Cable factories move drums and coils on pallets between machines and a store, all day, in aisles that people share. They need a driverless low-lift pallet truck that finds its way by laser, picks a pallet off the floor and sets it down elsewhere. Straps hang under the pallets, and drums seldom sit quite central. Staff must be able to stop the truck from either side or the front, drive it by hand, and push it away when it is dead.

The maker is a mid-sized builder of industrial vehicles. It has machining, fabrication, finishing and assembly, and regular suppliers of plastics, castings, forgings, electronics and standard drives.

| Need | Target or limit |
|---|---|
| Volume | 200 a year |
| Payload | 1,500 kg, centred 600 mm from the fork heel, up to 50 mm off the centre line |
| Pallet | 1,100 mm square, open underside, 95 mm high under the deck; 50 mm runners at both edges and the middle |
| Load height | up to 1,700 mm with pallet |
| Carried pallet | at least 80 mm off the floor |
| Lifting time | 5 s at most |
| Truck length, width, height | 1,900, 1,050, 2,250 mm at most |
| Turning radius | 1,750 mm at most |
| Mass with batteries | 520 kg at most |
| Laden speed | at least 1.2 m/s |
| Laden stop from full speed | within 1.1 m |
| Energy | 24 V; 4 h at a mean draw of 900 W |
| Charging dock | 100 A, on the truck's right, contacts centred 442 mm up |
| Floor | indoor level concrete, steps to 5 mm |
| Safety | ISO 3691-4 |
| Cost | €18,000 a truck; €30,000 for all tooling |

**Design reasoning**

**1. Let the floor carry the pallet**

A counterbalanced truck fails on mass. With 1,900 mm of length, its ballast can sit about as far ahead of the axle as the load sits behind it, so 1,500 kg needs roughly 1,500 kg of truck. The limit is 520 kg. A flat carrier under the pallet meets the middle runner.

So two forks run between the runners, with load rollers near their tips and one driven, steered wheel under a slim body. The forks are 170 mm wide and 550 mm across. Their tops are 85 mm high when lowered, 10 mm below the deck, and 205 mm when raised, which carries the pallet 110 mm off the floor.

The wheelbase is 1,215 mm raised and 1,270 mm lowered. The laden front end weighs at most about 900 kg, against 1,200 kg for the drive wheel. With a central load, the four rollers carry about 270 kg each.

**2. Raise heel and tip together, with one cylinder**

Cylinders in the forks would need hoses and synchronising inside a 60 mm depth. A self-locking screw at about 30% efficiency would draw some 1.6 kW. One central cylinder needs 16 kN × 30 mm/s = 0.5 kW, from a 0.8 kW pack.

- The 40 mm bore gives 1,257 mm² × 18 MPa = 22.6 kN. Payload and fork frame need about 16 kN.
- 2.3 l/min lifts at 30 mm/s, so 120 mm takes about 4 s. Closed valves hold the load.
- The fork frame hangs on 155 mm bell cranks below and guide links 500 mm above. Each crank pushes a rod that swings a roller arm down.
- At pick-up with a central load, each rod carries about 5.1 kN × 140/32 = 22 kN. A load 50 mm off centre moves 0.74/0.38 = 1.9 kN to one side, whose rod then carries 31 kN. Its 50 × 20 mm bar buckles at π² × 210,000 × 33,333/972² = 73 kN.
- The eyes in crank and arm that take the rod's force have two long bushes each: 31,000/(2 × 20 × 20) = 39 MPa at worst.

A load 50 mm off centre puts about 0.3 kN m into the 45 × 5 mm tube that ties the guide links. Over 355 mm it twists 0.005 rad, or 0.8 mm at the link ends. It ties the upper links because the steered wheel fills the space between the cranks.

**3. Forks that fit under 95 mm**

Each fork is a folded 6 mm S355 channel. A 12 × 25 mm bar doubles the lower edge of each side. The root stress is estimated at 60 MPa, still to be tested.

Posts and gussets stand in line with the forks' sides and take their moment up the heel plate. Lowered forks and arm hubs clear the floor by 14 mm.

The heel frame keeps 25 mm from the rear wall. Raised, its ribs and the cranks stay at least 25 mm under the tops of the wall's lower slots. Slots that ended level with the cross beam's underside would leave 8 mm over the ribs and 5 mm over the cranks, and could crush a finger. So the slots, the uprights and the beam's ends are cut 20 mm higher. The beam keeps its full 100 mm in the middle, where it bends most.

**4. Steer the wheel, not the motor**

Two differential drives would need two gearboxes and inverters. One steered wheel needs one of each and a small servo. It turns ±90°, so the truck pivots about its load rollers.

The traction motor stands still on the drive plate, while gearbox, ring gear and wheel turn below it. No power cable therefore flexes with steering.

- Traction: 6.5 N m × 28 × 0.92 = 167 N m. At 1.4 m/s the weakened field leaves about 112 N m. Rolling at an assumed 2% needs 1,950 × 9.81 × 0.02 × 0.115 = 44 N m. The gearbox is rated 450 N m against a 400 N m peak.
- Steering: 0.64 N m × 341 × 0.8 = 175 N m. Scrubbing on the spot needs about 0.7 × 8,800 × 0.07/4 = 108 N m.
- The crossed roller turntable is rated 76.8 kN static. Weight, braking and its tilting moment together come to about 0.44 × 9 + 3.4 + 2 × 1.0/0.1475 = 21 kN.

**5. Brake two very different trucks**

A brake fit for 1,950 kg would lift the rollers of the empty truck, which leave the floor at an estimated 3 m/s². So the brake follows lift pressure. Its 4 N m springs give 4 × 28/0.115 = 0.97 kN, or 2.2 m/s² empty, which has to be tested. Springs of 5 N m would give 1.2 kN, or 2.7 m/s², too close to lifting the rollers. At 125 bar the piston adds 10 N m, and the brake gives 14 × 28/0.115 = 3.4 kN, or 1.7 m/s² laden. The upper lift switch stops the pump before the piston's end, so that the brake senses the load and not the relief valve. Release screws free a dead truck, but they sit behind the front panel and side covers. A release that staff can reach from outside has to be added before they can simply push the truck away.

**6. Steady the body on an uneven floor**

One drive wheel cannot hold the body upright. Two castors, 570 mm apart, ride on sprung swing arms. Rigid castors could take the drive wheel's grip over a bump. With the wheel in its less favourable trailing position, travel is about 5.5 mm down and 8 mm up. The spring seat screws up as the drive tyre wears.

**7. See over the load and along the floor**

A carried load reaches about 1,810 mm. The lidar's window starts at 1,966 mm, on a 120 mm square post. Two 270° scanners sit in a slot at the front corners, above a pressure-sensitive bumper. Stop buttons are on both sides and the front, and a pendant drives the truck by hand.

**8. Processes for 200 trucks a year**

- Chassis, base and fork frame are mostly laser-cut plate, folded or rolled where needed and welded. This needs little tooling. Pin holes are reamed in line after welding.
- The roller arm is an investment casting: hub, lever, bridge and cheeks in one, with no weld in the load path.
- Pins are 42CrMo4, turned, induction-hardened and ground. The ring gear is hobbed.
- Covers are 2 mm sheet with rolled corners.
- The 800 mm wide console is vacuum-formed, because an injection tool that size would use up the tooling budget. The small head cover is moulded in a two-plate tool. Its side holes are drilled, which saves slides.

**9. Bought parts, cables and hoses**

Bought: motors, gearbox, drive wheel, turntable, brake, cylinder, power pack, castors, load rollers, bearings, bushes, batteries, drives, safety controller, scanners, lidar and controls. Two 105 Ah packs give 2 × 105 × 24 = 5.0 kWh.

The fork tip sensors' cables run in steel tubes, then cross to the chassis in a free loop that takes the stroke. One hose feeds the cylinder, another the brake. The lowering valve and the pump contactor's coil get their supply only through the safety controller.

**10. Assembly**

1. Weld, ream and coat the frames; press in the bushes.
2. Build the linkages into the fork frame and join it to the chassis.
3. Fit cylinder, guide links and sprung castors.
4. Slide in the complete drive unit from the front, then the power pack.
5. Hang the base on two tongues and fix it with four M8 screws.
6. Fit batteries, electric plates, post and head; lay the harness.
7. Fit covers, console and cap. Bleed, calibrate and test under load.

For service the base comes off by the same four screws. With the truck jacked and steered to 90°, the drive wheel is changed from the front.

**11. Check against the brief**

The model below still lacks the speed limit in curves and a brake release that staff can reach from outside. It can't be released until both are in.

| Target | Verdict |
|---|---|
| Volume | Not costed; the processes suit 200 a year |
| Payload, 50 mm off centre | Not yet met in curves, where the outer castor may be overloaded; otherwise to be tested |
| Pallet | Size met: 10 mm under the deck, forks clear of all runners. Straps to be tested: any that hang lower than 10 mm meet the fork tips. The buyer has still to say how low they hang; if lower, the tips need a sloping top that slips under them |
| Load height | Met: lidar looks out above 1,966 mm |
| Carried pallet | Met: at least 100 mm, allowing for the early pump stop |
| Lifting time | Met: about 4 s |
| Length, width, height | Met: 1,700 mm at mid-lift, 930, 2,005 |
| Turning radius | Met: about 1,565 mm lowered, 1,510 raised |
| Mass | Met by estimate: 450 kg |
| Laden speed | Met by calculation: 1.4 m/s |
| Laden stop | To be tested; 1.1 m/s² gives 0.9 m, which leaves 0.2 m, or 0.15 s, for scanners and controls to respond. Their response time must be added up first |
| Energy | Met: 3.6 of 5.0 kWh |
| Charging dock | Met: contacts at 442 mm on the right |
| Floor steps | To be tested; 5.5 mm of downward castor travel leaves little over. If it falls short, the hanger nuts must be set higher |
| ISO 3691-4 | Not yet met without the speed limit in curves; otherwise to be tested |
| Cost and tooling | Not costed; welded plate, one drive and the formed console serve them. Suppliers' quotes and shop hours must be totalled against both limits |

Weak spots I must settle:

- In a curve with an off-centre load, the outer castor may briefly see an estimated 4.5 kN, against a 300 kg rating. Cornering speed must be limited by the safety controller, according to steering angle, at the price of slower curves. The speeds that keep the castor within its rating have to be worked out, then tested with the load 50 mm off centre.
- The weld at the sensor bar is the highest stressed in the heel, at an estimated 110 MPa. Its fatigue life must be calculated before release, for a number of lifts that the buyer has yet to name. If it is too short, the bar needs a thicker section or a heavier weld.

design.py (build123d, millimetres) builds the pieces and their assembly, and ends with product, the parts list, where each made piece names the folder of its shop programs. Its other words: bodies: what moves as one, the first standing still; joins: how the copies of a body hold; joints: a tree, each at 0 in the pose drawn; stops: copies that meet at the end of a range; loops: pins that close a linkage; couples: gears, screws, belts and cables; rolls: how it runs on the floor; springs: their two ends; cables: drawn only; order: each copy with the way it comes from, and how far; show: about six seconds of the product at work; along: threaded on before the wire is fixed; carries: the load of its use; yearly: how many are made in a year; spec: the ratings, loads, sizes and flows of such a product; drives: what moves each axis; tools: tool points with their payload; unit: two parts of one bought reducer or screw. Part 1 of 5:

FILE: design.py
"""Laser-guided low-lift pallet truck, 1500 kg, standing with its forks raised.

+x runs from the fork tips to the body, x = 0 is the rear edge of the side covers, y = 0 the centre line.
"""
import functools
import math

from build123d import *


SIDES = (-1, 1)  # right, left

# ---- Body
HALF_WIDTH = 400
FRONT_X = 326
FRONT_FLAT = 100  # half width of the flat middle of the front
FRONT_SWEEP = 3  # degrees that the front falls back on either side
FRONT_BLEND = 600
CORNER_R = 70
SKIN = 2
EDGE_BREAK = 0.3  # on the cut edges of sheets that a hand meets
COVER_Z = (260, 1310)
COVER_RETURN = 30
COVER_SCREW_Y, COVER_SCREW_Z = 382, (340, 640, 940, 1240)
WAIST_Y, WAIST_Z = 125, (470, 1010)  # narrowest part of the grey front
WING_Y = 325  # where the side covers leave the front at top and bottom
WING_SCREW_Y, WING_SCREW_Z = 240, (520, 760, 1000)
SHOULDER_X, SEAM = 160, 0.5
SLOPE = 35
TOP_Z = 1360
CAP_SCREW_X = (25, 95)
SIDE_STOP = (150, 1198)
FRONT_STOP_Z = 1150
STRIP_Z, STRIP_LENGTH, STRIP_SCREWS = 748, 450, 400
CHARGER, CHARGER_SIZE, CHARGER_SCREWS = (120, 442), (140, 88), (110, 60)
SERVICE_PORT, SERVICE_PORT_SIZE, SERVICE_PORT_SCREWS = (107, 610), (68, 44), 52
PENDANT_Y, PENDANT_Z = -325, (705, 1025)
PENDANT_LEAD, PENDANT_MAGNETS, GROMMET_HOLE = (-265, 1175), (-120, -40, 40, 120), 12
PANEL_HOLE = 22.3  # IEC 60947-5-1 operators
ISOLATOR, ISOLATOR_Y, ISOLATOR_SIZE, ISOLATOR_KNOB, ISOLATOR_SCREWS = (62, 1258), 362, 68, 44, (52, 52)  # battery switch on the left side

# ---- Console, measured down the slope, across, and square to it
CONSOLE_HEIGHT, CONSOLE_WALL, CONSOLE_EDGE_R, CONSOLE_DRAFT = 22, 3, 9, 5
CONSOLE_SCREW_S = (50, 140)
POD, POD_SIZE, POD_RISE = (84, -291), (134, 126), 16
SCREEN, SCREEN_CUTOUT, SCREEN_SCREWS = (68, -291), (58, 76), (50, 88)
JOG_BUTTONS = [(124, -291 + 33 * k) for k in (-1, 0, 1)]
ALARM_BUTTON, START_BUTTON, RESET_BUTTON, KEY_SWITCH = (55, 130), (120, 130), (120, 280), (55, 280)

# ---- Base
SILL_Z, SILL_T = 82, 8
SILL_FRONT, SILL_SIDE = 358, 404
SLOT_FRONT, SLOT_SIDE, SLOT_CHAMFER = 302, 380, 80  # back of the scanners' slot
BASE_T = 4
SKIRT_Z = (125, 258)
SCANNER, SCANNER_Z = (295, 380), (92, 160)
SCANNER_NOTCH = (232, 320)
SCANNER_SCREWS = [(288, 412), (327, 373)]
SCANNER_LEAD = (272, 357)
CANOPY_T = 10
CORNER_LAMP_X, CORNER_LAMP_Y, CORNER_LAMP_Z = 80, 310, 218
BUMPER_Z, BUMPER_DEPTH, BUMPER_CAP = (25, 70), 62, 68
CARRIER_FRONT, CARRIER_SIDE, CARRIER_R = 356, 403, 45
BUMPER_SCREW_X, BUMPER_SCREW_Y, BUMPER_LEAD_Y = (100, 260), 150, -255
BASE_SCREW_Y, BASE_SCREW_Z, TONGUE_Z, BASE_GAP = 376, (185, 230), (130, 148), 1  # the base slides on two tongues and is screwed from behind

# ---- Post and head
POST_X, POST_SIZE, POST_WALL, POST_R = 152, 120, 4, 8
POST_TOP = 1855
POST_BOLTS = (90, 164)
HEAD_Z, HEAD_X, HEAD_WIDTH, HEAD_WALL, HEAD_DRAFT = (1803, 1958), (84, 298), 182, 3, 1
LIDAR_X, LIDAR_TOP, LIDAR_D = 197, 2005, 62
LIDAR_HOLE, LIDAR_SCREWS, LIDAR_STANDOFF, LIDAR_FOOT = LIDAR_D + 4, 76, 50, 5
LINE_LAMP, LINE_LAMP_SIZE, LINE_LAMP_SCREWS = (169, 1826), (122, 30), 132
ANTENNA, ANTENNA_LENGTH, ANTENNA_LEAN = (228, 1882), 135, 47
SPOT_X, SPOT_REACH = 270, 22
CAMERA, CAMERA_TILT, CAMERA_SHELF_Z = (272, 1636), 30, 1582
CAMERA_SCREW_Y, CAMERA_SCREW_Z = 20, 1655
CAMERA_LEAD_Z, HEAD_LEAD_Z, POST_LEAD_D = 1635, 1829, 20
VOICE_Z, VOICE_SCREWS = (1448, 1560), 84

# ---- Chassis frame
PLATE = 10
LINK_Y, LUG_GAP = 190, 30  # planes of the linkage and the forks, and the room between lugs
UPRIGHT_Y = LINK_Y + (LUG_GAP + PLATE) / 2
INSIDE, OUTSIDE = UPRIGHT_Y - PLATE / 2, UPRIGHT_Y + PLATE / 2
REAR_T = 4
BEAM_X, BEAM_T, BEAM_Z = 30, 12, (245, 345)
LEDGE_X, LEDGE_WIDTH, LEDGE_T, LEDGE_Z = (36, 310), 45, 20, 335
LEDGE_BOLT_X, LEDGE_BOLT_Y = (85, 280), 182
ROOF_Z, ROOF_LENGTH = 1200, 232
SHELF_Z, SHELF_T, SHELF_SIZE = 306, 6, (290, 151)
BATTERY, BATTERY_SIZE, BATTERY_SCREWS = (145, 291), (236, 138, 400), 264
CLAMP_T, CLAMP_LEG = 3, 45
TAB_SIZE = (50, 40, 6)
ELECTRIC_X, ELECTRIC_Z, ELECTRIC_T, ELECTRIC_EDGE = (15, 290), (795, 1130), 6, 13
GYRO, GYRO_SIZE = (38, 0), (40, 40, 22)
LIFT_SWITCH_Y, LIFT_SWITCH_GAP = -80, 2
LIFT_CUT_OUT = 5  # the upper switch stands so much lower, and stops the pump before the piston meets its end
LINK_SLOT, ACCESS_HOLE = 96, 36  # in the rear wall, and for reamer and press on the axis of the cylinder's foot

# ---- Fork frame
STROKE = 120
FORK_TOP = 85 + STROKE
FORK_LENGTH, FORK_WIDTH, FORK_DEPTH, FORK_T, FORK_BEND_R = 1200, 170, 60, 6, 14
NOSE_LENGTH, NOSE_TIP, NOSE_R, NOSE_DEPTH = 85, 58, 54, 45
FINGER_GAP = 25  # ISO 13854, between the moving fork frame and the rear wall
RIB_X = -REAR_T - FINGER_GAP  # front edge of the flanges, ribs and bars on the heel plate
HEEL_X, HEEL_HALF, HEEL_TOP, HEEL_T = -70, 330, 850, 6
HEEL_FLANGE = RIB_X - HEEL_X
FORK_BAR, FORK_BAR_LAND, FORK_BAR_TAPER = (12, 25), 3, 120  # doubles the lower edge of each side: 60 MPa at the root under 1500 kg
HEEL_POST_T = 20
WEB_Y = (FORK_WIDTH - FORK_T - FORK_BAR[0]) / 2  # the forks' sides with their bars, from the middle of each fork
GUSSET_Y, CABLE_WAY, CABLE_WAY_SINK = LINK_Y - WEB_Y, 10, 12
HEEL_BAR_T, HEEL_BAR_Z = 12, (270, 588, 838)
EYE_SIZE, EYE_SCREWS = (30, 20, 28), 16
PALLET_EYE_Z, EYE_SHELF = FORK_TOP - 20, (60, 6)  # it sees the pallet's middle stringer, on the floor and lifted
FORK_LOOP_Y, FORK_LOOP_Z = (-60, 80), 380  # their cables' loop: on the fork frame, and through the rear wall
ENTRY_SIZE, ENTRY_HOLE, ENTRY_SCREWS, LANE = (24, 44, 8), 20, 32, 6  # the plates that grip its ends
CABLE_TUBE, CABLE_TUBE_LENGTH, CABLE_TUBE_X, CABLE_TUBE_Y = 10, 890, HEEL_X - 40, LINK_Y - 47

# ---- Lift linkage
PIN_D, PIN_PLAY, PIN_HEAD, PIN_END_PLAY = 20, 0.04, (25, 3), 1
PIN_TIP, PIN_SEAT, PIN_TIGHT = 2.4, 6, 0.04  # pressed into the first eye, so that only the bushes wear
BUSH_OD, BUSH_FLANGE, BUSH_LENGTH, LONG_BUSH = 23, 1.5, 11.5, 21.5
BOSS_D, BOSS_LENGTH, EYE_GAP = 36, 45, 50
CLIP_GROOVE, CLIP_SLOT, CLIP_T = 19, 1.3, 1.2  # DIN 471, 20 x 1.2
LINK_T, LINK_LENGTH, LINK_RISE = 25, 155, 500
TORSION_TUBE, TORSION_ARM = (45, 5), 58  # ties the guide links, so that both forks rise alike under a load that is off centre
CRANK_PIVOT = (135, 155)
CRANK_LEVER, CRANK_ANGLE = 47, 65
ARM_LENGTH, ARM_LEVER, ARM_ANGLE = 140, 35, 111
ARM_PIVOT = (HEEL_X - 890, FORK_TOP - 54)
ARM_HUB_LENGTH, ARM_RING_R, ARM_BRIDGE, ARM_CHEEK_T, ARM_CHEEK_Y = 153, 17, 42, 12, 56  # lowered, hub and fork stay 14 over the floor
WELD_PLAY = 0.25  # of a plate on a boss or tube
ROD_SECTION, ROD_SETBACK, ROD_FORK_LENGTH, ROD_FORK_DEPTH, ROD_EYE_R = (EYE_GAP, 20), 60, 130, 16, 16
ROLLER_D, ROLLER_WIDTH, ROLLER_PITCH, BOGIE_T = 80, 70, 104, 10
BOGIE_R, BOGIE_END_R = 22, 17
BOGIE_STOP, BOGIE_STOP_R, BOGIE_STOP_ANGLE = (5, 20), 30, 66  # a spring pin in each cheek keeps the bogie from flipping
BEARING_6204, SHIM_T, BEARING_TIGHT = (20, 47, 14), 2, 0.012
ROLLER_FLOAT, AXLE_SPIGOT, AXLE_PLAY = 0.25, (14, 5), 0.02  # the inner rings float on the axle, whose ends sit in the plates
AXLE_D, AXLE_LENGTH, AXLE_THREAD = 25, ROLLER_WIDTH + 2 * (SHIM_T + ROLLER_FLOAT), 24
AXLE_RELIEF = 4  # clears the thread's run-out under each countersunk head
CYLINDER_Z, CYLINDER_CLOSED = 375, 295

# ---- Drive unit
STEER_X = 170
WHEEL_D, WHEEL_WIDTH, WHEEL_PCD = 230, 70, 85
HELICAL_RATIO, BEVEL_RATIO, LAYSHAFT_Y, GEARHEAD_RATIO = 4, 7, 65, 64
TURNTABLE_Z, TURNTABLE, TURNTABLE_PCD = 280, (90, 210, 25), (112, 187)
MODULE, RING_TEETH, PINION_TEETH, BACKLASH = 2.5, 96, 18, 0.1
RING_Z, RING_BORE = (296, 321), 160
PINION_Z, ENCODER_PINION_Z = (295, 322), (302, 316, 331)
PINION_ANGLE, ENCODER_PINION_HUB = 60, (26, 10)
GEAR_CENTRES = MODULE * (RING_TEETH + PINION_TEETH) / 2
STEER_RANGE, PEG_R, PEG_ANGLE, STEER_SWITCH_R = 90, 98, 101.5, 104
DRIVE_PLATE_X, DRIVE_PLATE_HALF, DRIVE_PLATE_T = (62, 306), 200, 20
DRIVE_TOP = LEDGE_Z + DRIVE_PLATE_T
HUB_D, HUB_BORE, HUB_SPIGOT, SPIGOT_PLAY = 134, 64, 5, 0.04
COUNTERBORE_D, HEAD_SINK = 14, 8.6
MOTOR_PCD, MOTOR_LENGTH, SHAFT_D = 160, 215, 20
LEAD_IN = 0.8  # on seats, spigots and shaft ends; keyed shafts are k6 in H7 hubs
COUPLING_Z, COUPLING_D, COUPLING_HUB, COUPLING_GAP, SPIDER_T = 283, 40, 25, 16, 12  # takes up 0.2 between the axes of motor and gearbox
KEY, SERVO_KEY = (6, 20, 3.5, 2.8), (5, 16, 3, 2.3)  # DIN 6885: width, length, depth in the shaft and in the hub
BRAKE_PCD, BRAKE_LENGTH = 112, 48.4
GEARHEAD_NECK, GEARHEAD_PCD, GEARHEAD_LENGTH = 60, 100, 85
ENCODER_NECK, ENCODER_PCD = 52, 74
PUMP_X, PUMP_PLATE_T, PUMP_SCREWS = 200, 6, 82

# ---- Sprung castors
CASTOR, CASTOR_D, CASTOR_HEIGHT, CASTOR_TRAIL, CASTOR_HOLES = (180, 285), 100, 128, 38, (80, 60)
CASTOR_TREAD, CASTOR_HUB, CASTOR_SHEET, CASTOR_RACE = 40, 45, 4, 5  # in a curve the laden truck leans on the outer one
CASTOR_PIVOT = (26, CASTOR_HEIGHT - BOSS_D / 2)
CASTOR_CARRIER_T, CASTOR_BRACKET_Z, CASTOR_BRACKET_T, CASTOR_BUMP = 16, 234, 12, 12
HANGER_X, HANGER_LENGTH, HANGER_GAP, HANGER_SLOT = 110, 140, 4.5, 34  # its nut sets how far the castor drops
SPRING_D, SPRING_WIRE, SPRING_COILS, SPRING_FREE, SPRING_FITTED = 45, 6, 6, 89, 75  # 37 N/mm, 520 N as fitted
SPRING_POCKET, SPRING_SEAT, SPRING_STEM, RELIEF = (46, 3), (46, 10), 36, (3, 1.3)  # the seat is screwed up as the drive tyre wears
SPRING_Z = CASTOR_HEIGHT + CASTOR_CARRIER_T - SPRING_POCKET[1]

# ---- Electric units: place on their plate, then length, width and height
UNIT_EAR, UNIT_FOOT = 8, 3
COMPUTER = (125, 1052), (170, 110, 55)
RADIO = (135, 835), (110, 56, 28)
SAFETY_CONTROLLER = (236, 938), (70, 90, 75)
CONVERTER = (246, 850), (50, 60, 38)
INVERTER = (152, 1045), (180, 140, 70)
STEERING_DRIVE = (95, 925), (120, 70, 40)
MAIN_CONTACTOR = (232, 925), (55, 55, 75)
SECOND_CONTACTOR = (70, 1168), MAIN_CONTACTOR[1]
PUMP_CONTACTOR = (232, 850), (55, 55, 75)
FUSE_BLOCK = (105, 848), (130, 60, 35)
BOARD, BOARD_SIZE, BOARD_SCREWS, BOARD_STANDOFF = (105, 930), (140, 100, 1.6), (130, 90), 10
BOARD_ROW, BOARD_PITCH = 38, 13.5  # sockets: outputs along the top, supply, bus and inputs along the bottom
BOARD_OUTPUTS = ("valve", "pump", "right line", "left line", "spot", "voice", "strip", "right corner", "left corner")
BOARD_INPUTS = ("lift supply", "spare", "pallet eye", "raised", "lowered", "jog", "buttons", "bus", "supply")

CLEARANCE = {3: 3.4, 4: 4.5, 5: 5.5, 6: 6.6, 8: 9, 10: 11, 12: 13.5}
PITCH = {3: 0.5, 4: 0.7, 5: 0.8, 6: 1, 8: 1.25, 10: 1.5, 12: 1.75}
UP = (Align.CENTER, Align.CENTER, Align.MIN)
OVER = Rot(180, 0, 0)


def tan(degrees):
    return math.tan(math.radians(degrees))


def polar(length, degrees, start=(0, 0)):
    return start[0] + length * math.cos(math.radians(degrees)), start[1] + length * math.sin(math.radians(degrees))


def circle_of(diameter, count, first=0):
    return [polar(diameter / 2, first + 360 * k / count) for k in range(count)]


def corners_of(size, centre=(0, 0)):
    return [(centre[0] + a * size[0] / 2, centre[1] + b * size[1] / 2) for a in SIDES for b in SIDES]


def middle(span):
    return (span[0] + span[1]) / 2


def front_x(y):
    """The body's front face at y."""
    return FRONT_X - max(abs(y) - FRONT_FLAT, 0) * tan(FRONT_SWEEP)


def shoulder_z(x, above=0):
    """The sloping rim of the covers at x, or a plane that lies square above it."""
    return COVER_Z[1] - (x - SHOULDER_X) * tan(SLOPE) + above / math.cos(math.radians(SLOPE))


def shoulder_x(z, above=0):
    return SHOULDER_X + (shoulder_z(SHOULDER_X, above) - z) / tan(SLOPE)


def unit_screws(unit):
    """Where the ears of an electric unit are screwed down."""
    (x, y), (length, width, _) = unit
    return corners_of((length + 2 * UNIT_EAR, width - 20), (x, y)) if length > 150 else [(x + s * (length / 2 + UNIT_EAR), y) for s in SIDES]


def board_socket(name):
    row, names = (1, BOARD_OUTPUTS) if name in BOARD_OUTPUTS else (-1, BOARD_INPUTS)
    return (names.index(name) - len(names) // 2) * BOARD_PITCH, row * BOARD_ROW


# Pins of the raised linkage, as (x, z)
LINK_TILT = math.degrees(math.asin(STROKE / 2 / LINK_LENGTH))
HEEL_PIN = polar(LINK_LENGTH, 180 - LINK_TILT, CRANK_PIVOT)
LINK_SLOT_TOP = HEEL_PIN[1] + 2 * FINGER_GAP  # of the lower slots: a finger's room over the raised cranks and ribs
ROD_FRONT = polar(CRANK_LEVER, -LINK_TILT - CRANK_ANGLE, HEEL_PIN)
ARM_TILT = math.degrees(math.asin((ARM_PIVOT[1] - ROLLER_D / 2) / ARM_LENGTH))
BOGIE_PIN = polar(ARM_LENGTH, 180 + ARM_TILT, ARM_PIVOT)
ROD_REAR = polar(ARM_LEVER, 180 + ARM_TILT - ARM_ANGLE, ARM_PIVOT)
ROD_LENGTH = math.dist(ROD_FRONT, ROD_REAR)
ROD_TILT = math.degrees(math.atan2(ROD_REAR[1] - ROD_FRONT[1], ROD_FRONT[0] - ROD_REAR[0]))
CYLINDER_TOP = CYLINDER_Z + CYLINDER_CLOSED + STROKE
SLOPE_PLANE = Plane((SHOULDER_X, 0, COVER_Z[1]), (1, 0, -tan(SLOPE)), (tan(SLOPE), 0, 1))
ELECTRIC_SCREWS = [(x, z) for x in (ELECTRIC_X[0] + ELECTRIC_EDGE, ELECTRIC_X[1] - ELECTRIC_EDGE) for z in (ELECTRIC_Z[0] + ELECTRIC_EDGE, ELECTRIC_Z[1] - ELECTRIC_EDGE)]
BATTERY_TOP = SHELF_Z + BATTERY_SIZE[2]
CLAMP_HOLE = CLAMP_LEG - 14


# ---------------------------------------------------------------- sketches and features


def outline(*corners):
    """A closed outline through corners (u, v) or (u, v, radius)."""
    with BuildSketch() as shape:
        Polygon(*[c[:2] for c in corners], align=None)
        for corner in corners:
            if len(corner) > 2:
                fillet(shape.vertices().sort_by_distance(corner[:2])[0], corner[2])
    return shape.sketch


def inset(line, distance):
    """The line of corners moved to its left, with its radii to suit."""
    ways = [(Vector(b[:2]) - Vector(a[:2])).normalized() for a, b in zip(line, line[1:])]
    moved = []
    for corner, before, after in zip(line, ways[:1] + ways, ways + ways[-1:]):
        spot = Vector(corner[:2]) + Vector(0, 0, 1).cross(before + after) * (distance / (1 + before.dot(after)))
        moved.append((spot.X, spot.Y, *[r - math.copysign(1, before.cross(after).Z) * distance for r in corner[2:]]))
    return moved


def strip(thickness, *line):
    """The section of a bent strip, which lies to the left of the line."""
    return outline(*line, *reversed(inset(line, thickness)))


def rectangle(u, v, radius=None):
    """A rectangle between the spans u and v."""
    return outline(*[(a, b, radius)[: 3 if radius else 2] for a, b in ((u[0], v[0]), (u[1], v[0]), (u[1], v[1]), (u[0], v[1]))])


def hull(*circles):
    """The outline round circles (u, v, radius), listed anticlockwise."""
    with BuildSketch() as shape:
        touches = []
        for a, b in zip(circles, circles[1:] + circles[:1]):
            normal = math.degrees(math.atan2(b[1] - a[1], b[0] - a[0]) - math.acos((a[2] - b[2]) / math.dist(a[:2], b[:2])))
            touches += [polar(a[2], normal, a), polar(b[2], normal, b)]
        Polygon(*touches, align=None)
        for u, v, radius in circles:
            with Locations((u, v)):
                Circle(radius)
    return shape.sketch


def gear_outline(teeth):
    """Involute spur teeth at 20 degrees, the first on +x."""
    pitch = MODULE * teeth / 2
    base, root, tip = pitch * math.cos(math.radians(20)), pitch - 1.25 * MODULE, pitch + MODULE
    involute = lambda r: math.sqrt((r / base) ** 2 - 1) - math.acos(base / r)
    half = lambda r: math.degrees((math.pi * MODULE / 2 - BACKLASH) / (2 * pitch) + involute(pitch) - involute(max(r, base)))
    radii = [max(root, base) + (tip - max(root, base)) * f for f in (0, 0.1, 0.3, 0.6, 1)]
    edges = []
    for k in range(teeth):
        angle, step = 360 * k / teeth, 360 / teeth
        for way in SIDES:
            edges.append(Edge.make_spline([Vector(polar(r, angle + way * half(r))) for r in radii]))
            if root < base:
                edges.append(Edge.make_line(polar(root, angle + way * half(root)), polar(base, angle + way * half(root))))
        edges.append(Edge.make_three_point_arc(*[polar(tip, angle + way * half(tip)) for way in (-1, 0, 1)]))
        edges.append(Edge.make_three_point_arc(*[polar(root, angle + a) for a in (half(root), step / 2, step - half(root))]))
    return Face(Wire(edges))


def holes(diameter, *centres):
    """Round holes in the open sketch."""
    with Locations(*centres):
        Circle(diameter / 2, mode=Mode.SUBTRACT)


def at(point, way=(0, 0, 1)):
    """A place whose z axis points along way."""
    return Location(Plane(point, z_dir=way))


def bore(diameter, depth, *places):
    """Holes that go into the open part against the z axis of each place."""
    with Locations(*places):
        Cylinder(diameter / 2, depth, align=(Align.CENTER, Align.CENTER, Align.MAX), mode=Mode.SUBTRACT)


def blind_thread(size, depth, *places):
    """Tapped holes, drilled three pitches deeper."""
    bore(size, depth, *places)
    bore(size - PITCH[size], depth + 3 * PITCH[size], *places)


def block(x, y, z, mode=Mode.ADD):
    """A box between three spans."""
    with Locations((middle(x), middle(y), middle(z))):
        Box(abs(x[1] - x[0]), abs(y[1] - y[0]), abs(z[1] - z[0]), mode=mode)


def boss(diameter, height, *places):
    with Locations(*places):
        Cylinder(diameter / 2, height, align=UP)


def stub(diameter, length, *places):
    """A boss whose far end has a lead-in."""
    with BuildPart(mode=Mode.PRIVATE) as piece:
        Cylinder(diameter / 2, length, align=UP)
        chamfer(piece.edges().sort_by(Axis.Z)[-1], LEAD_IN)
    with Locations(*places):
        add(piece.part)


def body_line():
    """The body's outline from above, anticlockwise from the right rear corner."""
    apex = front_x(HALF_WIDTH)
    return [(0, -HALF_WIDTH), (apex, -HALF_WIDTH, CORNER_R), (FRONT_X, -FRONT_FLAT, FRONT_BLEND), (FRONT_X, FRONT_FLAT, FRONT_BLEND), (apex, HALF_WIDTH, CORNER_R), (0, HALF_WIDTH)]


def carrier_line(start=0):
    return [(start, -CARRIER_SIDE), (CARRIER_FRONT, -CARRIER_SIDE, CARRIER_R), (CARRIER_FRONT, CARRIER_SIDE, CARRIER_R), (start, CARRIER_SIDE)]


def on_front(y, z, depth=0):
    """A place on the front face, or behind it: z points out of the body, y up."""
    sweep = math.copysign(FRONT_SWEEP, y) * (abs(y) > FRONT_FLAT)
    return Location(Plane((front_x(y), y, z), polar(1, sweep + 90), polar(1, sweep))) * Pos(0, 0, -depth)


def on_side(side, x, z, y=HALF_WIDTH):
    """A place on a side face: z points outward, y up."""
    return Location(Plane((x, side * y, z), (-side, 0, 0), (0, side, 0)))


def on_head(side, x, z):
    """A place on a side of the head cover, which leans in by its draft."""
    return on_side(side, x, z, HEAD_WIDTH / 2 - (z - HEAD_Z[0]) * tan(HEAD_DRAFT)) * Rot(-HEAD_DRAFT, 0, 0)


def on_console(spot, height=CONSOLE_HEIGHT):
    return Location(SLOPE_PLANE) * Pos(*spot, height)


def bumper_screw_places(depth=0):
    """On the outer face of the bumper carrier, or behind it, pointing inward."""
    z = middle(BUMPER_Z)
    return [at((x, s * (CARRIER_SIDE - depth), z), (0, -s, 0)) for s in SIDES for x in BUMPER_SCREW_X] + [at((CARRIER_FRONT - depth, s * BUMPER_SCREW_Y, z), (-1, 0, 0)) for s in SIDES]


def thickened(skin, thickness, inside):
    """Sheet metal of that thickness on the side of the skin where the point inside lies."""
    face = max(skin, key=lambda f: f.area)
    way = math.copysign(1, face.normal_at().dot(Vector(inside) - face.center()))
    return Solid.thicken(Shell(skin), way * thickness)


def skin_of(faces):
    """The largest face, with all that run on from it without a corner."""
    skin = [max(faces, key=lambda f: f.area)]
    for face in skin:
        seams = face.edges().filter_by(GeomType.LINE)
        skin += [f for f in faces if f not in skin and any(e in seams and f.normal_at(e @ 0.5).dot(face.normal_at(e @ 0.5)) > 0.9999 for e in f.edges())]
    return skin


def break_edges(sheet, size):
    """Breaks the outline and the windows of the open sheet part on both faces. The holes of fasteners, pins and buttons stay square."""
    if size:
        one = skin_of(sheet.faces())
        edges = [e for face in one + skin_of([f for f in sheet.faces() if f not in one]) for e in face.edges()]
        chamfer([e for e in edges if edges.count(e) == 1 and not (e.is_closed and e.length < 100)], size)


# ---------------------------------------------------------------- covers


@functools.cache
def side_cover_shell():
    """The right cover: rear return, side, rolled corner and front wing, in the truck's coordinates."""
    (low, high), far = COVER_Z, FRONT_X + 10
    with BuildPart() as room:
        with BuildSketch(Plane.XY.offset(low)):
            add(outline((0, COVER_RETURN - HALF_WIDTH), (0, -HALF_WIDTH, 2 * SKIN), body_line()[1], (front_x(WAIST_Y), -WAIST_Y)))
        extrude(amount=high - low)
        with BuildSketch(Plane.XZ):  # shoulder, a seam under the console
            add(outline((shoulder_x(high, -SEAM), high), (far, shoulder_z(far, -SEAM)), (far, high)))
        extrude(amount=HALF_WIDTH, mode=Mode.SUBTRACT)
        with BuildSketch(Plane.YZ):  # edge against the grey front
            top = shoulder_z(front_x(WING_Y), -SEAM)
            add(outline((-WING_Y, low), (0, low), (0, WAIST_Z[0] + 50), (-WAIST_Y, WAIST_Z[0] + 50), (-WAIST_Y, WAIST_Z[0], 120)))
            add(outline((-WING_Y, top), (-WAIST_Y, WAIST_Z[1], 120), (-WAIST_Y, WAIST_Z[1] - 60), (0, WAIST_Z[1] - 60), (0, high), (-WING_Y, high)))
        extrude(amount=far, mode=Mode.SUBTRACT)
    outer = [f for f in room.faces() if abs(f.normal_at().Z) < 1e-6 and f.normal_at().Y < 0.01]
    return thickened(outer, SKIN, (100, -300, 700))


def side_cover(side, with_charger, edge_break):
    with BuildPart() as cover:
        add(side_cover_shell() if side < 0 else side_cover_shell().mirror(Plane.XZ))
        bore(PANEL_HOLE, SKIN, on_side(side, *SIDE_STOP))
        bore(8.7, SKIN, *[at((SKIN, side * COVER_SCREW_Y, z), (1, 0, 0)) for z in COVER_SCREW_Z])  # M6 clinch nuts
        bore(CLEARANCE[6], SKIN, *[on_front(side * WING_SCREW_Y, z) for z in WING_SCREW_Z])
        if with_charger:
            with BuildSketch(Plane(on_side(side, *CHARGER))):
                RectangleRounded(90, 50, 5)
                with Locations(*corners_of(CHARGER_SCREWS)):
                    Circle(CLEARANCE[4] / 2)
            extrude(amount=-SKIN, mode=Mode.SUBTRACT)
            bore(24, SKIN, on_side(side, *SERVICE_PORT))
            bore(CLEARANCE[4], SKIN, *[on_side(side, SERVICE_PORT[0] + s * SERVICE_PORT_SCREWS / 2, SERVICE_PORT[1]) for s in SIDES])
        else:
            bore(ISOLATOR_KNOB + 6, SKIN, on_side(side, *ISOLATOR))
        break_edges(cover, edge_break)
    return cover.part


def make_right_cover(edge_break=EDGE_BREAK):
    return side_cover(-1, True, edge_break)


def make_left_cover(edge_break=EDGE_BREAK):
    return side_cover(1, False, edge_break)


def make_front_panel(edge_break=EDGE_BREAK):
    half = WING_Y + 5
    with BuildPart() as panel:
        with BuildSketch(Plane.XY.offset(COVER_Z[0])):
            add(strip(SKIN, *inset([(front_x(half), -half), *body_line()[2:4], (front_x(half), half)], SKIN)))
        extrude(amount=round(shoulder_z(FRONT_X - SKIN)) - 1 - COVER_Z[0])
        bore(PANEL_HOLE, SKIN, on_front(0, FRONT_STOP_Z, SKIN))
        bore(CLEARANCE[4], SKIN, *[on_front(0, STRIP_Z + s * STRIP_SCREWS / 2, SKIN) for s in SIDES])
        bore(10, SKIN, on_front(0, STRIP_Z, SKIN))  # lead of the light strip
        bore(GROMMET_HOLE, SKIN, on_front(*PENDANT_LEAD, SKIN))
        bore(CLEARANCE[6], SKIN, *[on_front(s * WING_SCREW_Y, z, SKIN) for s in SIDES for z in WING_SCREW_Z])
        break_edges(panel, edge_break)
    return panel.part


def make_top_cap(edge_break=EDGE_BREAK):
    knee, low = shoulder_x(TOP_Z, CONSOLE_HEIGHT), COVER_Z[1] + 2
    lip = on_console((-1, 0)).position
    apron_half, post_half = HALF_WIDTH - 4 * SKIN, POST_SIZE / 2 + 2
    with BuildPart() as cap:
        with BuildSketch(Plane.YZ.offset(-REAR_T)):  # top and side flanges
            add(strip(SKIN, (HALF_WIDTH, low), (HALF_WIDTH, TOP_Z, 2 * SKIN), (-HALF_WIDTH, TOP_Z, 2 * SKIN), (-HALF_WIDTH, low)))
        extrude(amount=lip.X + REAR_T)
        block((knee - 8, lip.X), (-HALF_WIDTH, HALF_WIDTH), (TOP_Z - 3 * SKIN, TOP_Z), Mode.SUBTRACT)
        with BuildSketch(Plane.XZ):  # the flanges fill the corner up to the console
            add(outline((knee - 8, TOP_Z), (knee - 8, TOP_Z - 3 * SKIN), (shoulder_x(TOP_Z - 3 * SKIN, CONSOLE_HEIGHT), TOP_Z - 3 * SKIN), (lip.X, lip.Z),
                        (SHOULDER_X - 1, low), (lip.X + 1, low), (lip.X + 1, TOP_Z)))
        extrude(amount=HALF_WIDTH, both=True, mode=Mode.SUBTRACT)
        with BuildSketch(Plane.XZ):  # apron in line with the console
            add(strip(SKIN, (lip.X, lip.Z), (knee, TOP_Z, 2 * SKIN), (knee - 8, TOP_Z)))
        extrude(amount=apron_half, both=True)
        block((POST_X - post_half, lip.X), (-post_half, post_half), (low, TOP_Z), Mode.SUBTRACT)
        bore(CLEARANCE[5], SKIN, *[(x, s * UPRIGHT_Y, TOP_Z) for x in CAP_SCREW_X for s in SIDES])
        break_edges(cap, edge_break)
    return cap.part


def console_section(height, wall):
    """The console's outline at a height over its rim: its front stands upright, the rest has draft."""
    cos, draft = math.cos(math.radians(SLOPE)), wall + height * tan(CONSOLE_DRAFT)
    down = lambda y: (front_x(y) - SHOULDER_X - wall) / cos - height * tan(SLOPE)
    half = HALF_WIDTH - draft
    right = [(draft, -half, 14 - wall), (down(half), -half, CORNER_R + 7 - wall), (down(0), -FRONT_FLAT, FRONT_BLEND - wall)]
    return outline(*right, *[(s, -y, r) for s, y, r in reversed(right)])


@functools.cache
def console_body(wall=0):
    """The console as a solid, or with a wall the room under it."""
    top, pod_top = CONSOLE_HEIGHT - wall, CONSOLE_HEIGHT + POD_RISE - wall
    with BuildPart() as body:
        loft([Pos(0, 0, z) * console_section(z, wall) for z in (0, top)], ruled=True)
        fillet(body.edges().group_by(Axis.Z)[-1], CONSOLE_EDGE_R - wall)
        for z in (top, pod_top):  # pod of the screen
            with BuildSketch(Plane.XY.offset(z)):
                with Locations(POD):
                    shrink = wall + (z - CONSOLE_HEIGHT) * tan(2 * CONSOLE_DRAFT)
                    RectangleRounded(POD_SIZE[0] - 2 * shrink, POD_SIZE[1] - 2 * shrink, 26 - shrink)
        loft(ruled=True)
        fillet(body.edges().group_by(Axis.Z)[-1], 6 - wall)
    return body.part


def make_console():
    pod_top = CONSOLE_HEIGHT + POD_RISE
    with BuildPart() as console:
        add(console_body())
        add(console_body(CONSOLE_WALL), mode=Mode.SUBTRACT)
        with BuildSketch():
            add(rectangle((-20, console_notch()), (-POST_SIZE / 2 - 2, POST_SIZE / 2 + 2), 6))
            with Locations(SCREEN):
                RectangleRounded(*SCREEN_CUTOUT, 5)
        extrude(amount=pod_top, mode=Mode.SUBTRACT)
        bore(PANEL_HOLE, pod_top, *[(*spot, pod_top) for spot in (*JOG_BUTTONS, ALARM_BUTTON, START_BUTTON, RESET_BUTTON, KEY_SWITCH)])
        bore(CLEARANCE[4], pod_top, *[(*spot, pod_top) for spot in corners_of(SCREEN_SCREWS, SCREEN)])
        bore(CLEARANCE[6], pod_top, *[(s, side * UPRIGHT_Y, pod_top) for s in CONSOLE_SCREW_S for side in SIDES])
    return console.part


def console_notch():
    """How far down the slope the console is cut away for the post."""
    return round((POST_X + POST_SIZE / 2 + 2 - SHOULDER_X) / math.cos(math.radians(SLOPE)) - (CONSOLE_HEIGHT - CONSOLE_WALL) * tan(SLOPE)) + 2


# ---------------------------------------------------------------- base


def make_skirt(edge_break=EDGE_BREAK):
    with BuildPart() as skirt:
        with BuildSketch(Plane.XY.offset(SKIRT_Z[0])):
            add(strip(BASE_T, *body_line()))
        extrude(amount=SKIRT_Z[1] - SKIRT_Z[0])
        for s in SIDES:
            block((SCANNER_NOTCH[0], FRONT_X), (s * SCANNER_NOTCH[1], s * HALF_WIDTH), (SKIRT_Z[0], SCANNER_Z[1] + CANOPY_T), Mode.SUBTRACT)
            bore(8, BASE_T, on_front(s * (CORNER_LAMP_Y - 10), CORNER_LAMP_Z))  # lamp lead
        break_edges(skirt, edge_break)
    return skirt.part


def slot_line():
    right = [(0, -SLOT_SIDE), (SLOT_FRONT - SLOT_CHAMFER, -SLOT_SIDE, 2 * BASE_T), (SLOT_FRONT, SLOT_CHAMFER - SLOT_SIDE, 2 * BASE_T)]
    return right + [(c[0], -c[1], *c[2:]) for c in reversed(right)]


def make_slot_wall():
    with BuildPart() as wall:
        with BuildSketch():
            add(strip(BASE_T, *slot_line()))
        extrude(amount=SCANNER_Z[1] - SILL_Z - SILL_T)
        for s in SIDES:  # slots for the uprights' tongues
            block((SLOT_FRONT - BASE_T, SLOT_FRONT), (s * (INSIDE - BASE_GAP), s * (OUTSIDE + BASE_GAP)), [z - SILL_Z - SILL_T for z in (TONGUE_Z[0] - BASE_GAP, TONGUE_Z[1])], Mode.SUBTRACT)
    return wall.part


def make_base_tab():
    """It stands on the slot wall's rear end, against the skirt."""
    half = HALF_WIDTH - BASE_T - BASE_SCREW_Y
    with BuildPart() as tab:
        with BuildSketch(Plane.YZ):
            add(rectangle((-half, half), (SCANNER_Z[1], sum(BASE_SCREW_Z) - SCANNER_Z[1])))
            holes(8, *[(0, z) for z in BASE_SCREW_Z])
        extrude(amount=PLATE)
    return tab.part


def make_sill(edge_break=EDGE_BREAK):
    tray = SCANNER[1] + 56
    right = [(-REAR_T, -SILL_SIDE), (SCANNER[0] - 70, -SILL_SIDE, 30), (SCANNER[0] - 35, -tray, 30), (SILL_FRONT, -tray, 60)]
    inner = inset(slot_line(), BASE_T)
    with BuildPart() as sill:
        with BuildSketch():
            add(outline(*right, *[(c[0], -c[1], *c[2:]) for c in reversed(right)], (-REAR_T, inner[-1][1]), *reversed(inner[1:-1]), (-REAR_T, inner[0][1])))
        extrude(amount=SILL_T)
        break_edges(sill, edge_break)
    return sill.part


def make_canopy():
    (x, y), (notch_x, notch_y) = SCANNER, SCANNER_NOTCH
    back = SLOT_FRONT - BASE_T
    with BuildPart() as canopy:
        with BuildSketch():
            add(outline((notch_x, HALF_WIDTH + 2), (notch_x, y - 14), (back, y - SLOT_CHAMFER), (back + 8, y - SLOT_CHAMFER), (back + 8, notch_y), (front_x(notch_y) + 0.5, notch_y),
                        (front_x(250) + 0.5, 250), (x + 42, 262, 10), (x + 57, y - 40, 60), (x + 57, y + 52, 55), (x - 30, y + 52, 30)))
            holes(CLEARANCE[5], *SCANNER_SCREWS)
            holes(12, SCANNER_LEAD)
        extrude(amount=CANOPY_T / 2, both=True)
    return canopy.part


def make_bumper_carrier(edge_break=EDGE_BREAK):
    with BuildPart() as carrier:
        with BuildSketch(Plane.XY.offset(BUMPER_Z[0] + 3)):
            add(strip(BASE_T, *carrier_line()))
        extrude(amount=SILL_Z - BUMPER_Z[0] - 3)
        bore(CLEARANCE[6], BASE_T, *bumper_screw_places(BASE_T))
        bore(10, BASE_T, at((CARRIER_FRONT, BUMPER_LEAD_Y, middle(BUMPER_Z)), (1, 0, 0)))
        break_edges(carrier, edge_break)
    return carrier.part


# ---------------------------------------------------------------- post and head


def post_lead_places():
    """Cable ways to camera, voice unit and lamps, on the outer faces of the post."""
    face = POST_SIZE / 2
    return [*[at((face, 0, z), (1, 0, 0)) for z in (CAMERA_LEAD_Z, middle(VOICE_Z), HEAD_LEAD_Z)], *[on_side(s, LINE_LAMP[0] - POST_X, HEAD_LEAD_Z, face) for s in SIDES]]


def make_post():
    foot, face = ROOF_Z + PLATE, POST_SIZE / 2
    with BuildPart() as post:
        with BuildSketch(Plane.XY.offset(foot)):
            RectangleRounded(POST_SIZE, POST_SIZE, POST_R)
            RectangleRounded(POST_SIZE - 2 * POST_WALL, POST_SIZE - 2 * POST_WALL, POST_R - POST_WALL, mode=Mode.SUBTRACT)
        extrude(amount=POST_TOP - foot)
        front = lambda y, z: at((face, y, z), (1, 0, 0))
        bore(4, POST_WALL, *[front(s * CAMERA_SCREW_Y, CAMERA_SCREW_Z) for s in SIDES], *[front(0, middle(VOICE_Z) + s * VOICE_SCREWS / 2) for s in SIDES])
        bore(POST_LEAD_D, POST_WALL, *post_lead_places())
    return post.part


def make_post_flange():
    with BuildPart() as flange:
        with BuildSketch():
            RectangleRounded(POST_SIZE + 24, POST_BOLTS[1] + 36, 10)
            holes(90, (0, 0))
            holes(CLEARANCE[10], *corners_of(POST_BOLTS))
        extrude(amount=PLATE)
    return flange.part


def make_head_floor():
    gap = HEAD_WALL + 1
    with BuildPart() as floor:
        with BuildSketch():
            add(rectangle((HEAD_X[0] + gap, HEAD_X[1] - gap), (gap - HEAD_WIDTH / 2, HEAD_WIDTH / 2 - gap), 12))
            with Locations((POST_X, 0)):
                RectangleRounded(POST_SIZE + 0.4, POST_SIZE + 0.4, POST_R, mode=Mode.SUBTRACT)
            holes(12.5, (SPOT_X, 0))
        extrude(amount=BASE_T)
    return floor.part


def make_lidar_plate():
    with BuildPart() as plate:
        with BuildSketch():
            add(rectangle((POST_X - 45, LIDAR_X + 50), (-POST_SIZE / 2 - 6, POST_SIZE / 2 + 6), 8))
            holes(5, *corners_of((LIDAR_SCREWS, LIDAR_SCREWS), (LIDAR_X, 0)))
            holes(40, (LIDAR_X - 15, 0))
        extrude(amount=PLATE)
    return plate.part


def head_body(wall):
    (rear, front), (low, high) = HEAD_X, HEAD_Z
    drafted = lambda size, way, z, *radius: (size + way * (z - low) * tan(HEAD_DRAFT), z, *radius)
    line = [drafted(front, -1, low - 20), drafted(front, -1, high - 70, 150), (front - 14, high, 38), (rear + 34, high, 20), drafted(rear, 1, high - 88, 60), drafted(rear, 1, low - 20)]
    half = HEAD_WIDTH / 2 - wall
    with BuildPart() as body:
        with BuildSketch(Plane.XZ):
            add(outline(*inset(line, wall)))
        extrude(amount=HEAD_WIDTH, both=True)
        with BuildSketch(Plane.YZ):
            add(outline(drafted(half, -1, low - 30), drafted(half, -1, high), drafted(-half, 1, high), drafted(-half, 1, low - 30)))
        extrude(amount=2 * front, mode=Mode.INTERSECT)
        fillet([e for side in (0, -1) for e in body.faces().sort_by(Axis.Y)[side].edges() if e.center().Z > low], 14 - wall)
        split(bisect_by=Plane.XY.offset(low))
    return body.part


def line_lamp_screw_places(proud=0):
    return [on_head(s, LINE_LAMP[0] + k * LINE_LAMP_SCREWS / 2, LINE_LAMP[1]) * Pos(0, 0, proud) for s in SIDES for k in SIDES]


def head_side_holes():
    """For the lamps' screws and leads, and the antennas."""
    return [(CLEARANCE[4], line_lamp_screw_places()), (10, [on_head(s, *LINE_LAMP) for s in SIDES]), (8.4, [on_head(s, *ANTENNA) for s in SIDES])]


def make_head_cover():
    with BuildPart() as cover:
        add(head_body(0))
        add(head_body(HEAD_WALL), mode=Mode.SUBTRACT)
        bore(LIDAR_HOLE, HEAD_WALL, (LIDAR_X, 0, HEAD_Z[1]))
        bore(CLEARANCE[5], HEAD_WALL, *[(*spot, HEAD_Z[1]) for spot in corners_of((LIDAR_SCREWS, LIDAR_SCREWS), (LIDAR_X, 0))])
        for diameter, places in head_side_holes():
            bore(diameter, 2 * HEAD_WALL, *places)
    return cover.part


def make_camera_bracket():
    reach, height = CAMERA[0] + 22 - POST_X - POST_SIZE / 2, CAMERA_SCREW_Z + 14 - CAMERA_SHELF_Z
    with BuildPart() as bracket:
        with BuildSketch(Plane.XZ):
            add(strip(CLAMP_T, (0, height), (0, 0, 2 * CLAMP_T), (reach, 0)))
        extrude(amount=35, both=True)
        bore(CLEARANCE[4], CLAMP_T, *[at((CLAMP_T, s * CAMERA_SCREW_Y, CAMERA_SCREW_Z - CAMERA_SHELF_Z), (1, 0, 0)) for s in SIDES])
        bore(POST_LEAD_D + 7, CLAMP_T, at((CLAMP_T, 0, CAMERA_LEAD_Z - CAMERA_SHELF_Z), (1, 0, 0)))
        bore(CLEARANCE[4], CLAMP_T, *[(reach - 22, s * 14, CLAMP_T) for s in SIDES])
    return bracket.part


# ---------------------------------------------------------------- chassis frame


def console_screw_places(height):
    return [on_console((s, side * UPRIGHT_Y), height) for side in SIDES for s in CONSOLE_SCREW_S]


def make_upright(edge_break=EDGE_BREAK):
    floor, front, under = SILL_Z + SILL_T, front_x(OUTSIDE) - BASE_T / math.cos(math.radians(FRONT_SWEEP)), CONSOLE_HEIGHT - CONSOLE_WALL
    lug_z, slot_x, (low, high) = HEEL_PIN[1] + LINK_RISE, SLOT_FRONT - BASE_T - BASE_GAP, TONGUE_Z
    tongue = [(slot_x, low), (SLOT_FRONT + 3, low), (SLOT_FRONT + 10, low + 3), (SLOT_FRONT + 10, high - 3), (SLOT_FRONT + 3, high), (slot_x, high)]
    with BuildPart() as upright:
        with BuildSketch(Plane.XZ):
            add(outline((40, floor), (CASTOR[0] - 85, floor), (CASTOR[0] - 70, 120, 10), (CASTOR[0] + 65, 120, 10), (CASTOR[0] + 80, floor), (slot_x, floor), *tongue,
                        (slot_x, SKIRT_Z[1] - 20), (front, SKIRT_Z[1] + 4), (front, 1185), (298, shoulder_z(298, under)), (190, shoulder_z(190, under)),
                        (172, 1296, 6), (130, 1296, 6), (112, TOP_Z - SKIN), (0, TOP_Z - SKIN), (0, lug_z + 40), (22, lug_z + 25, 10), (22, lug_z - STROKE - 25, 10),
                        (0, lug_z - STROKE - 40), (0, LINK_SLOT_TOP), (40, LINK_SLOT_TOP, 10)))
            for x, z in (((60, 270), (380, 570)), ((195, 285), (690, 780)), ((50, 255), (870, 1172)), ((25, 125), (1215, 1280))):  # windows for cables and air
                add(rectangle(x, z, 20), mode=Mode.SUBTRACT)
            holes(PIN_D, CRANK_PIVOT, (CRANK_PIVOT[0], CRANK_PIVOT[1] + LINK_RISE))
            holes(ACCESS_HOLE, (BEAM_X, CYLINDER_Z))
            holes(6, *ELECTRIC_SCREWS)
            holes(8, (BATTERY[0], BATTERY_TOP + CLAMP_HOLE))
        extrude(amount=PLATE / 2, both=True)
        blind_thread(5, 12, *[(x, 0, TOP_Z - SKIN) for x in CAP_SCREW_X], *[on_console((s, 0), under) for s in CONSOLE_SCREW_S])
        break_edges(upright, edge_break)
    return upright.part


def lift_switch_spots():
    return [(LIFT_SWITCH_Y, HEEL_BAR_Z[1] + HEEL_BAR_T / 2 - drop) for drop in (LIFT_CUT_OUT, STROKE)]


def make_rear_wall(edge_break=EDGE_BREAK):
    floor, top, neck = SILL_Z + SILL_T, TOP_Z - SKIN, HALF_WIDTH - SKIN - 0.5
    lug_z = HEEL_PIN[1] + LINK_RISE
    right = [(-HALF_WIDTH, floor), (-HALF_WIDTH, COVER_Z[1]), (-neck, COVER_Z[1]), (-neck, top, 4)]
    with BuildPart() as wall:
        with BuildSketch(Plane.YZ):
            add(outline(*right, *[(-c[0], *c[1:]) for c in reversed(right)]))
            for s in SIDES:  # slots for the links, and vents
                slot = (s * LINK_Y - LINK_SLOT / 2, s * LINK_Y + LINK_SLOT / 2)
                add(rectangle(slot, (0, LINK_SLOT_TOP), 8), mode=Mode.SUBTRACT)
                add(rectangle(slot, (lug_z - STROKE - 2 * FINGER_GAP, lug_z + 2 * FINGER_GAP), 8), mode=Mode.SUBTRACT)
                add(rectangle(sorted((s * LINK_Y, s * (LINK_Y + 122))), (lug_z - 15, lug_z + 15), 8), mode=Mode.SUBTRACT)  # way in for the link's pin
                holes(CLEARANCE[8] + 1, *[(s * BASE_SCREW_Y, z) for z in BASE_SCREW_Z])
                with Locations((s * 290, 1040)):
                    with GridLocations(0, 24, 1, 8):
                        SlotOverall(100, 8, mode=Mode.SUBTRACT)
                holes(CLEARANCE[6], *[(s * COVER_SCREW_Y, z) for z in COVER_SCREW_Z])
            add(rectangle((-36, 36), (CYLINDER_Z + 80, HEEL_BAR_Z[2] + FINGER_GAP + 5), 8), mode=Mode.SUBTRACT)
            holes(ENTRY_HOLE, (FORK_LOOP_Y[1], FORK_LOOP_Z))
            holes(4, *[(FORK_LOOP_Y[1] + s * ENTRY_SCREWS / 2, FORK_LOOP_Z) for s in SIDES])
            holes(12, *lift_switch_spots())
        extrude(amount=-REAR_T)
        break_edges(wall, edge_break)
    return wall.part


def make_cross_beam():
    with BuildPart() as beam:
        Box(BEAM_T, 2 * INSIDE, BEAM_Z[1] - BEAM_Z[0], align=UP)
        for s in SIDES:  # its ends are cut away over the cranks
            block((-BEAM_T, BEAM_T), (s * (LINK_Y - LINK_SLOT / 2), s * OUTSIDE), (0, LINK_SLOT_TOP - BEAM_Z[0]), Mode.SUBTRACT)
    return beam.part


def make_cylinder_foot():
    beam_rear, top = BEAM_X - BEAM_T / 2, CYLINDER_Z + 22
    with BuildPart() as foot:
        with BuildSketch(Plane.XZ):
            add(outline((0, BEAM_Z[0] + 20), (beam_rear, BEAM_Z[0] + 20), (beam_rear, BEAM_Z[1]), (BEAM_X + 22, BEAM_Z[1]), (BEAM_X + 22, top, 21), (0, top)))
            holes(PIN_D, (BEAM_X, CYLINDER_Z))
        extrude(amount=PLATE / 2, both=True)
    return foot.part


def make_ledge():
    """Its top lies at z = 0, its edge against the upright at y = 0."""
    with BuildPart() as ledge:
        with BuildSketch():
            add(rectangle(LEDGE_X, (-LEDGE_WIDTH, 0)))
            holes(12, *[(x, LEDGE_BOLT_Y - INSIDE) for x in LEDGE_BOLT_X])
        extrude(amount=-LEDGE_T)
    return ledge.part


def make_link_lug():
    top = LEDGE_Z - LEDGE_T - CRANK_PIVOT[1]
    with BuildPart() as lug:
        with BuildSketch(Plane.XZ):
            add(outline((-22, -26, 21), (27, -26, 24), (45, top), (-22, top)))
            holes(PIN_D, (0, 0))
        extrude(amount=PLATE / 2, both=True)
    return lug.part

def make_roof():
    with BuildPart() as roof:
        with BuildSketch():
            add(rectangle((0, ROOF_LENGTH), (-INSIDE, INSIDE)))
            holes(90, (POST_X, 0))
            holes(40, *[(60, s * 140) for s in SIDES])
            holes(10, *corners_of(POST_BOLTS, (POST_X, 0)))
            holes(4, *unit_screws((GYRO, GYRO_SIZE)))
        extrude(amount=-PLATE)
    return roof.part


def make_battery_shelf():
    with BuildPart() as shelf:
        with BuildSketch():
            add(outline((0, OUTSIDE), (SHELF_SIZE[0], OUTSIDE), (SHELF_SIZE[0], OUTSIDE + SHELF_SIZE[1], 30), (0, OUTSIDE + SHELF_SIZE[1])))
            holes(6, *[(BATTERY[0] + s * BATTERY_SCREWS / 2, BATTERY[1]) for s in SIDES])
        extrude(amount=SHELF_T / 2, both=True)
    return shelf.part


def make_front_tab():
    width, height, thickness = TAB_SIZE
    with BuildPart() as tab:
        with BuildSketch():
            Rectangle(width - 1, height)
            holes(6, (0, 0))
        extrude(amount=-thickness)
    return tab.part


def make_isolator_plate():
    """The origin lies on the switch's axis, in the face that it is screwed to."""
    half = ISOLATOR_SIZE / 2 + 4
    with BuildPart() as plate:
        with BuildSketch():
            add(outline((-half, -half, 6), (ISOLATOR[0], -half), (ISOLATOR[0], half), (-half, half, 6)))
            holes(ISOLATOR_KNOB + 2, (0, 0))
            holes(CLEARANCE[5], *corners_of(ISOLATOR_SCREWS))
        extrude(amount=SHELF_T)
    return plate.part


def make_castor_bracket():
    """The origin lies straight behind the castor's swivel, on the rear wall."""
    inside, notch, half = OUTSIDE - CASTOR[1], LINK_Y + LINK_SLOT / 2 + 4 - CASTOR[1], EYE_GAP / 2 + PLATE + 8
    with BuildPart() as bracket:
        with BuildSketch():
            add(outline((0, notch), (50, notch, 8), (50, inside), (CASTOR[0] + 50, inside), (CASTOR[0] + 35, half, 25), (0, half)))
            holes(12, (CASTOR[0], 0))
            with Locations((HANGER_X, 0)):
                SlotOverall(HANGER_SLOT, CLEARANCE[12], mode=Mode.SUBTRACT)
        extrude(amount=CASTOR_BRACKET_T / 2, both=True)
    return bracket.part


def make_castor_lug():
    (x, z), floor = CASTOR_PIVOT, SILL_Z + SILL_T
    with BuildPart() as lug:
        with BuildSketch(Plane.XZ):
            add(outline((0, floor), (x + z - floor, floor, 18), (x + 45, CASTOR_BRACKET_Z), (0, CASTOR_BRACKET_Z)))
            holes(PIN_D, CASTOR_PIVOT)
        extrude(amount=PLATE / 2, both=True)
    return lug.part


def make_castor_carrier():
    """The swing arm. The origin lies on the castor's swivel, in the underside."""
    tail, neck = CASTOR_PIVOT[0] - BOSS_D / 2 + 2 - CASTOR[0], BOSS_LENGTH / 2
    right = [(tail, -neck, 3), (-100, -neck, 20), (-55, -45, 20), (55, -45, 12)]
    with BuildPart() as carrier:
        with BuildSketch():
            add(outline(*right, *[(x, -y, r) for x, y, r in reversed(right)]))
            holes(8, *corners_of(CASTOR_HOLES))
            holes(12, (HANGER_X - CASTOR[0], 0))
        extrude(amount=CASTOR_CARRIER_T)
        bore(*SPRING_POCKET, (0, 0, CASTOR_CARRIER_T))
    return carrier.part


def turned(*profile):
    """A piece revolved about z from its (radius, z) corners."""
    with BuildPart() as piece:
        with BuildSketch(Plane.XZ):
            Polygon(*profile, align=None)
        revolve(axis=Axis.Z)
    return piece.part


BUMP_STOP = 22, SPRING_FITTED - CASTOR_BUMP
SPRING_SPIGOT, TOMMY_HOLE = (SPRING_D - 2 * SPRING_WIRE - 1, 8), (5, 12)


def make_spring_seat():
    """The spring bears on z = 0. The stem sets its preload, and the nose inside it is the bump stop."""
    (nose, reach), (spigot, length), (flange, thickness) = BUMP_STOP, SPRING_SPIGOT, SPRING_SEAT
    core, relief, top = 6 - RELIEF[1], thickness + RELIEF[0], thickness + SPRING_STEM
    with BuildPart() as seat:
        add(turned((0, -reach), (nose / 2 - 1, -reach), (nose / 2, 1 - reach), (nose / 2, -length - 5), (spigot / 2, -length), (spigot / 2, 0), (flange / 2, 0), (flange / 2, thickness),
                   (core, thickness), (core, relief), (6, relief), (6, top - 1), (5, top), (0, top)))
        bore(*TOMMY_HOLE, *[at((0, s * flange / 2, thickness / 2), (0, s, 0)) for s in SIDES])
    return seat.part


def make_castor_spring():
    with BuildPart() as spring:
        Cylinder(SPRING_D / 2, SPRING_FITTED, align=UP)
        Hole(SPRING_D / 2 - SPRING_WIRE)
    return spring.part


def make_battery_clamp():
    with BuildPart() as clamp:
        with BuildSketch(Plane.YZ):
            add(strip(CLAMP_T, (0, CLAMP_LEG), (0, 0, 2 * CLAMP_T), (CLAMP_LEG, 0)))
        extrude(amount=25, both=True)
        bore(CLEARANCE[8], CLAMP_T, (0, CLAMP_HOLE, CLAMP_T), at((0, CLAMP_T, CLAMP_HOLE), (0, 1, 0)))
    return clamp.part
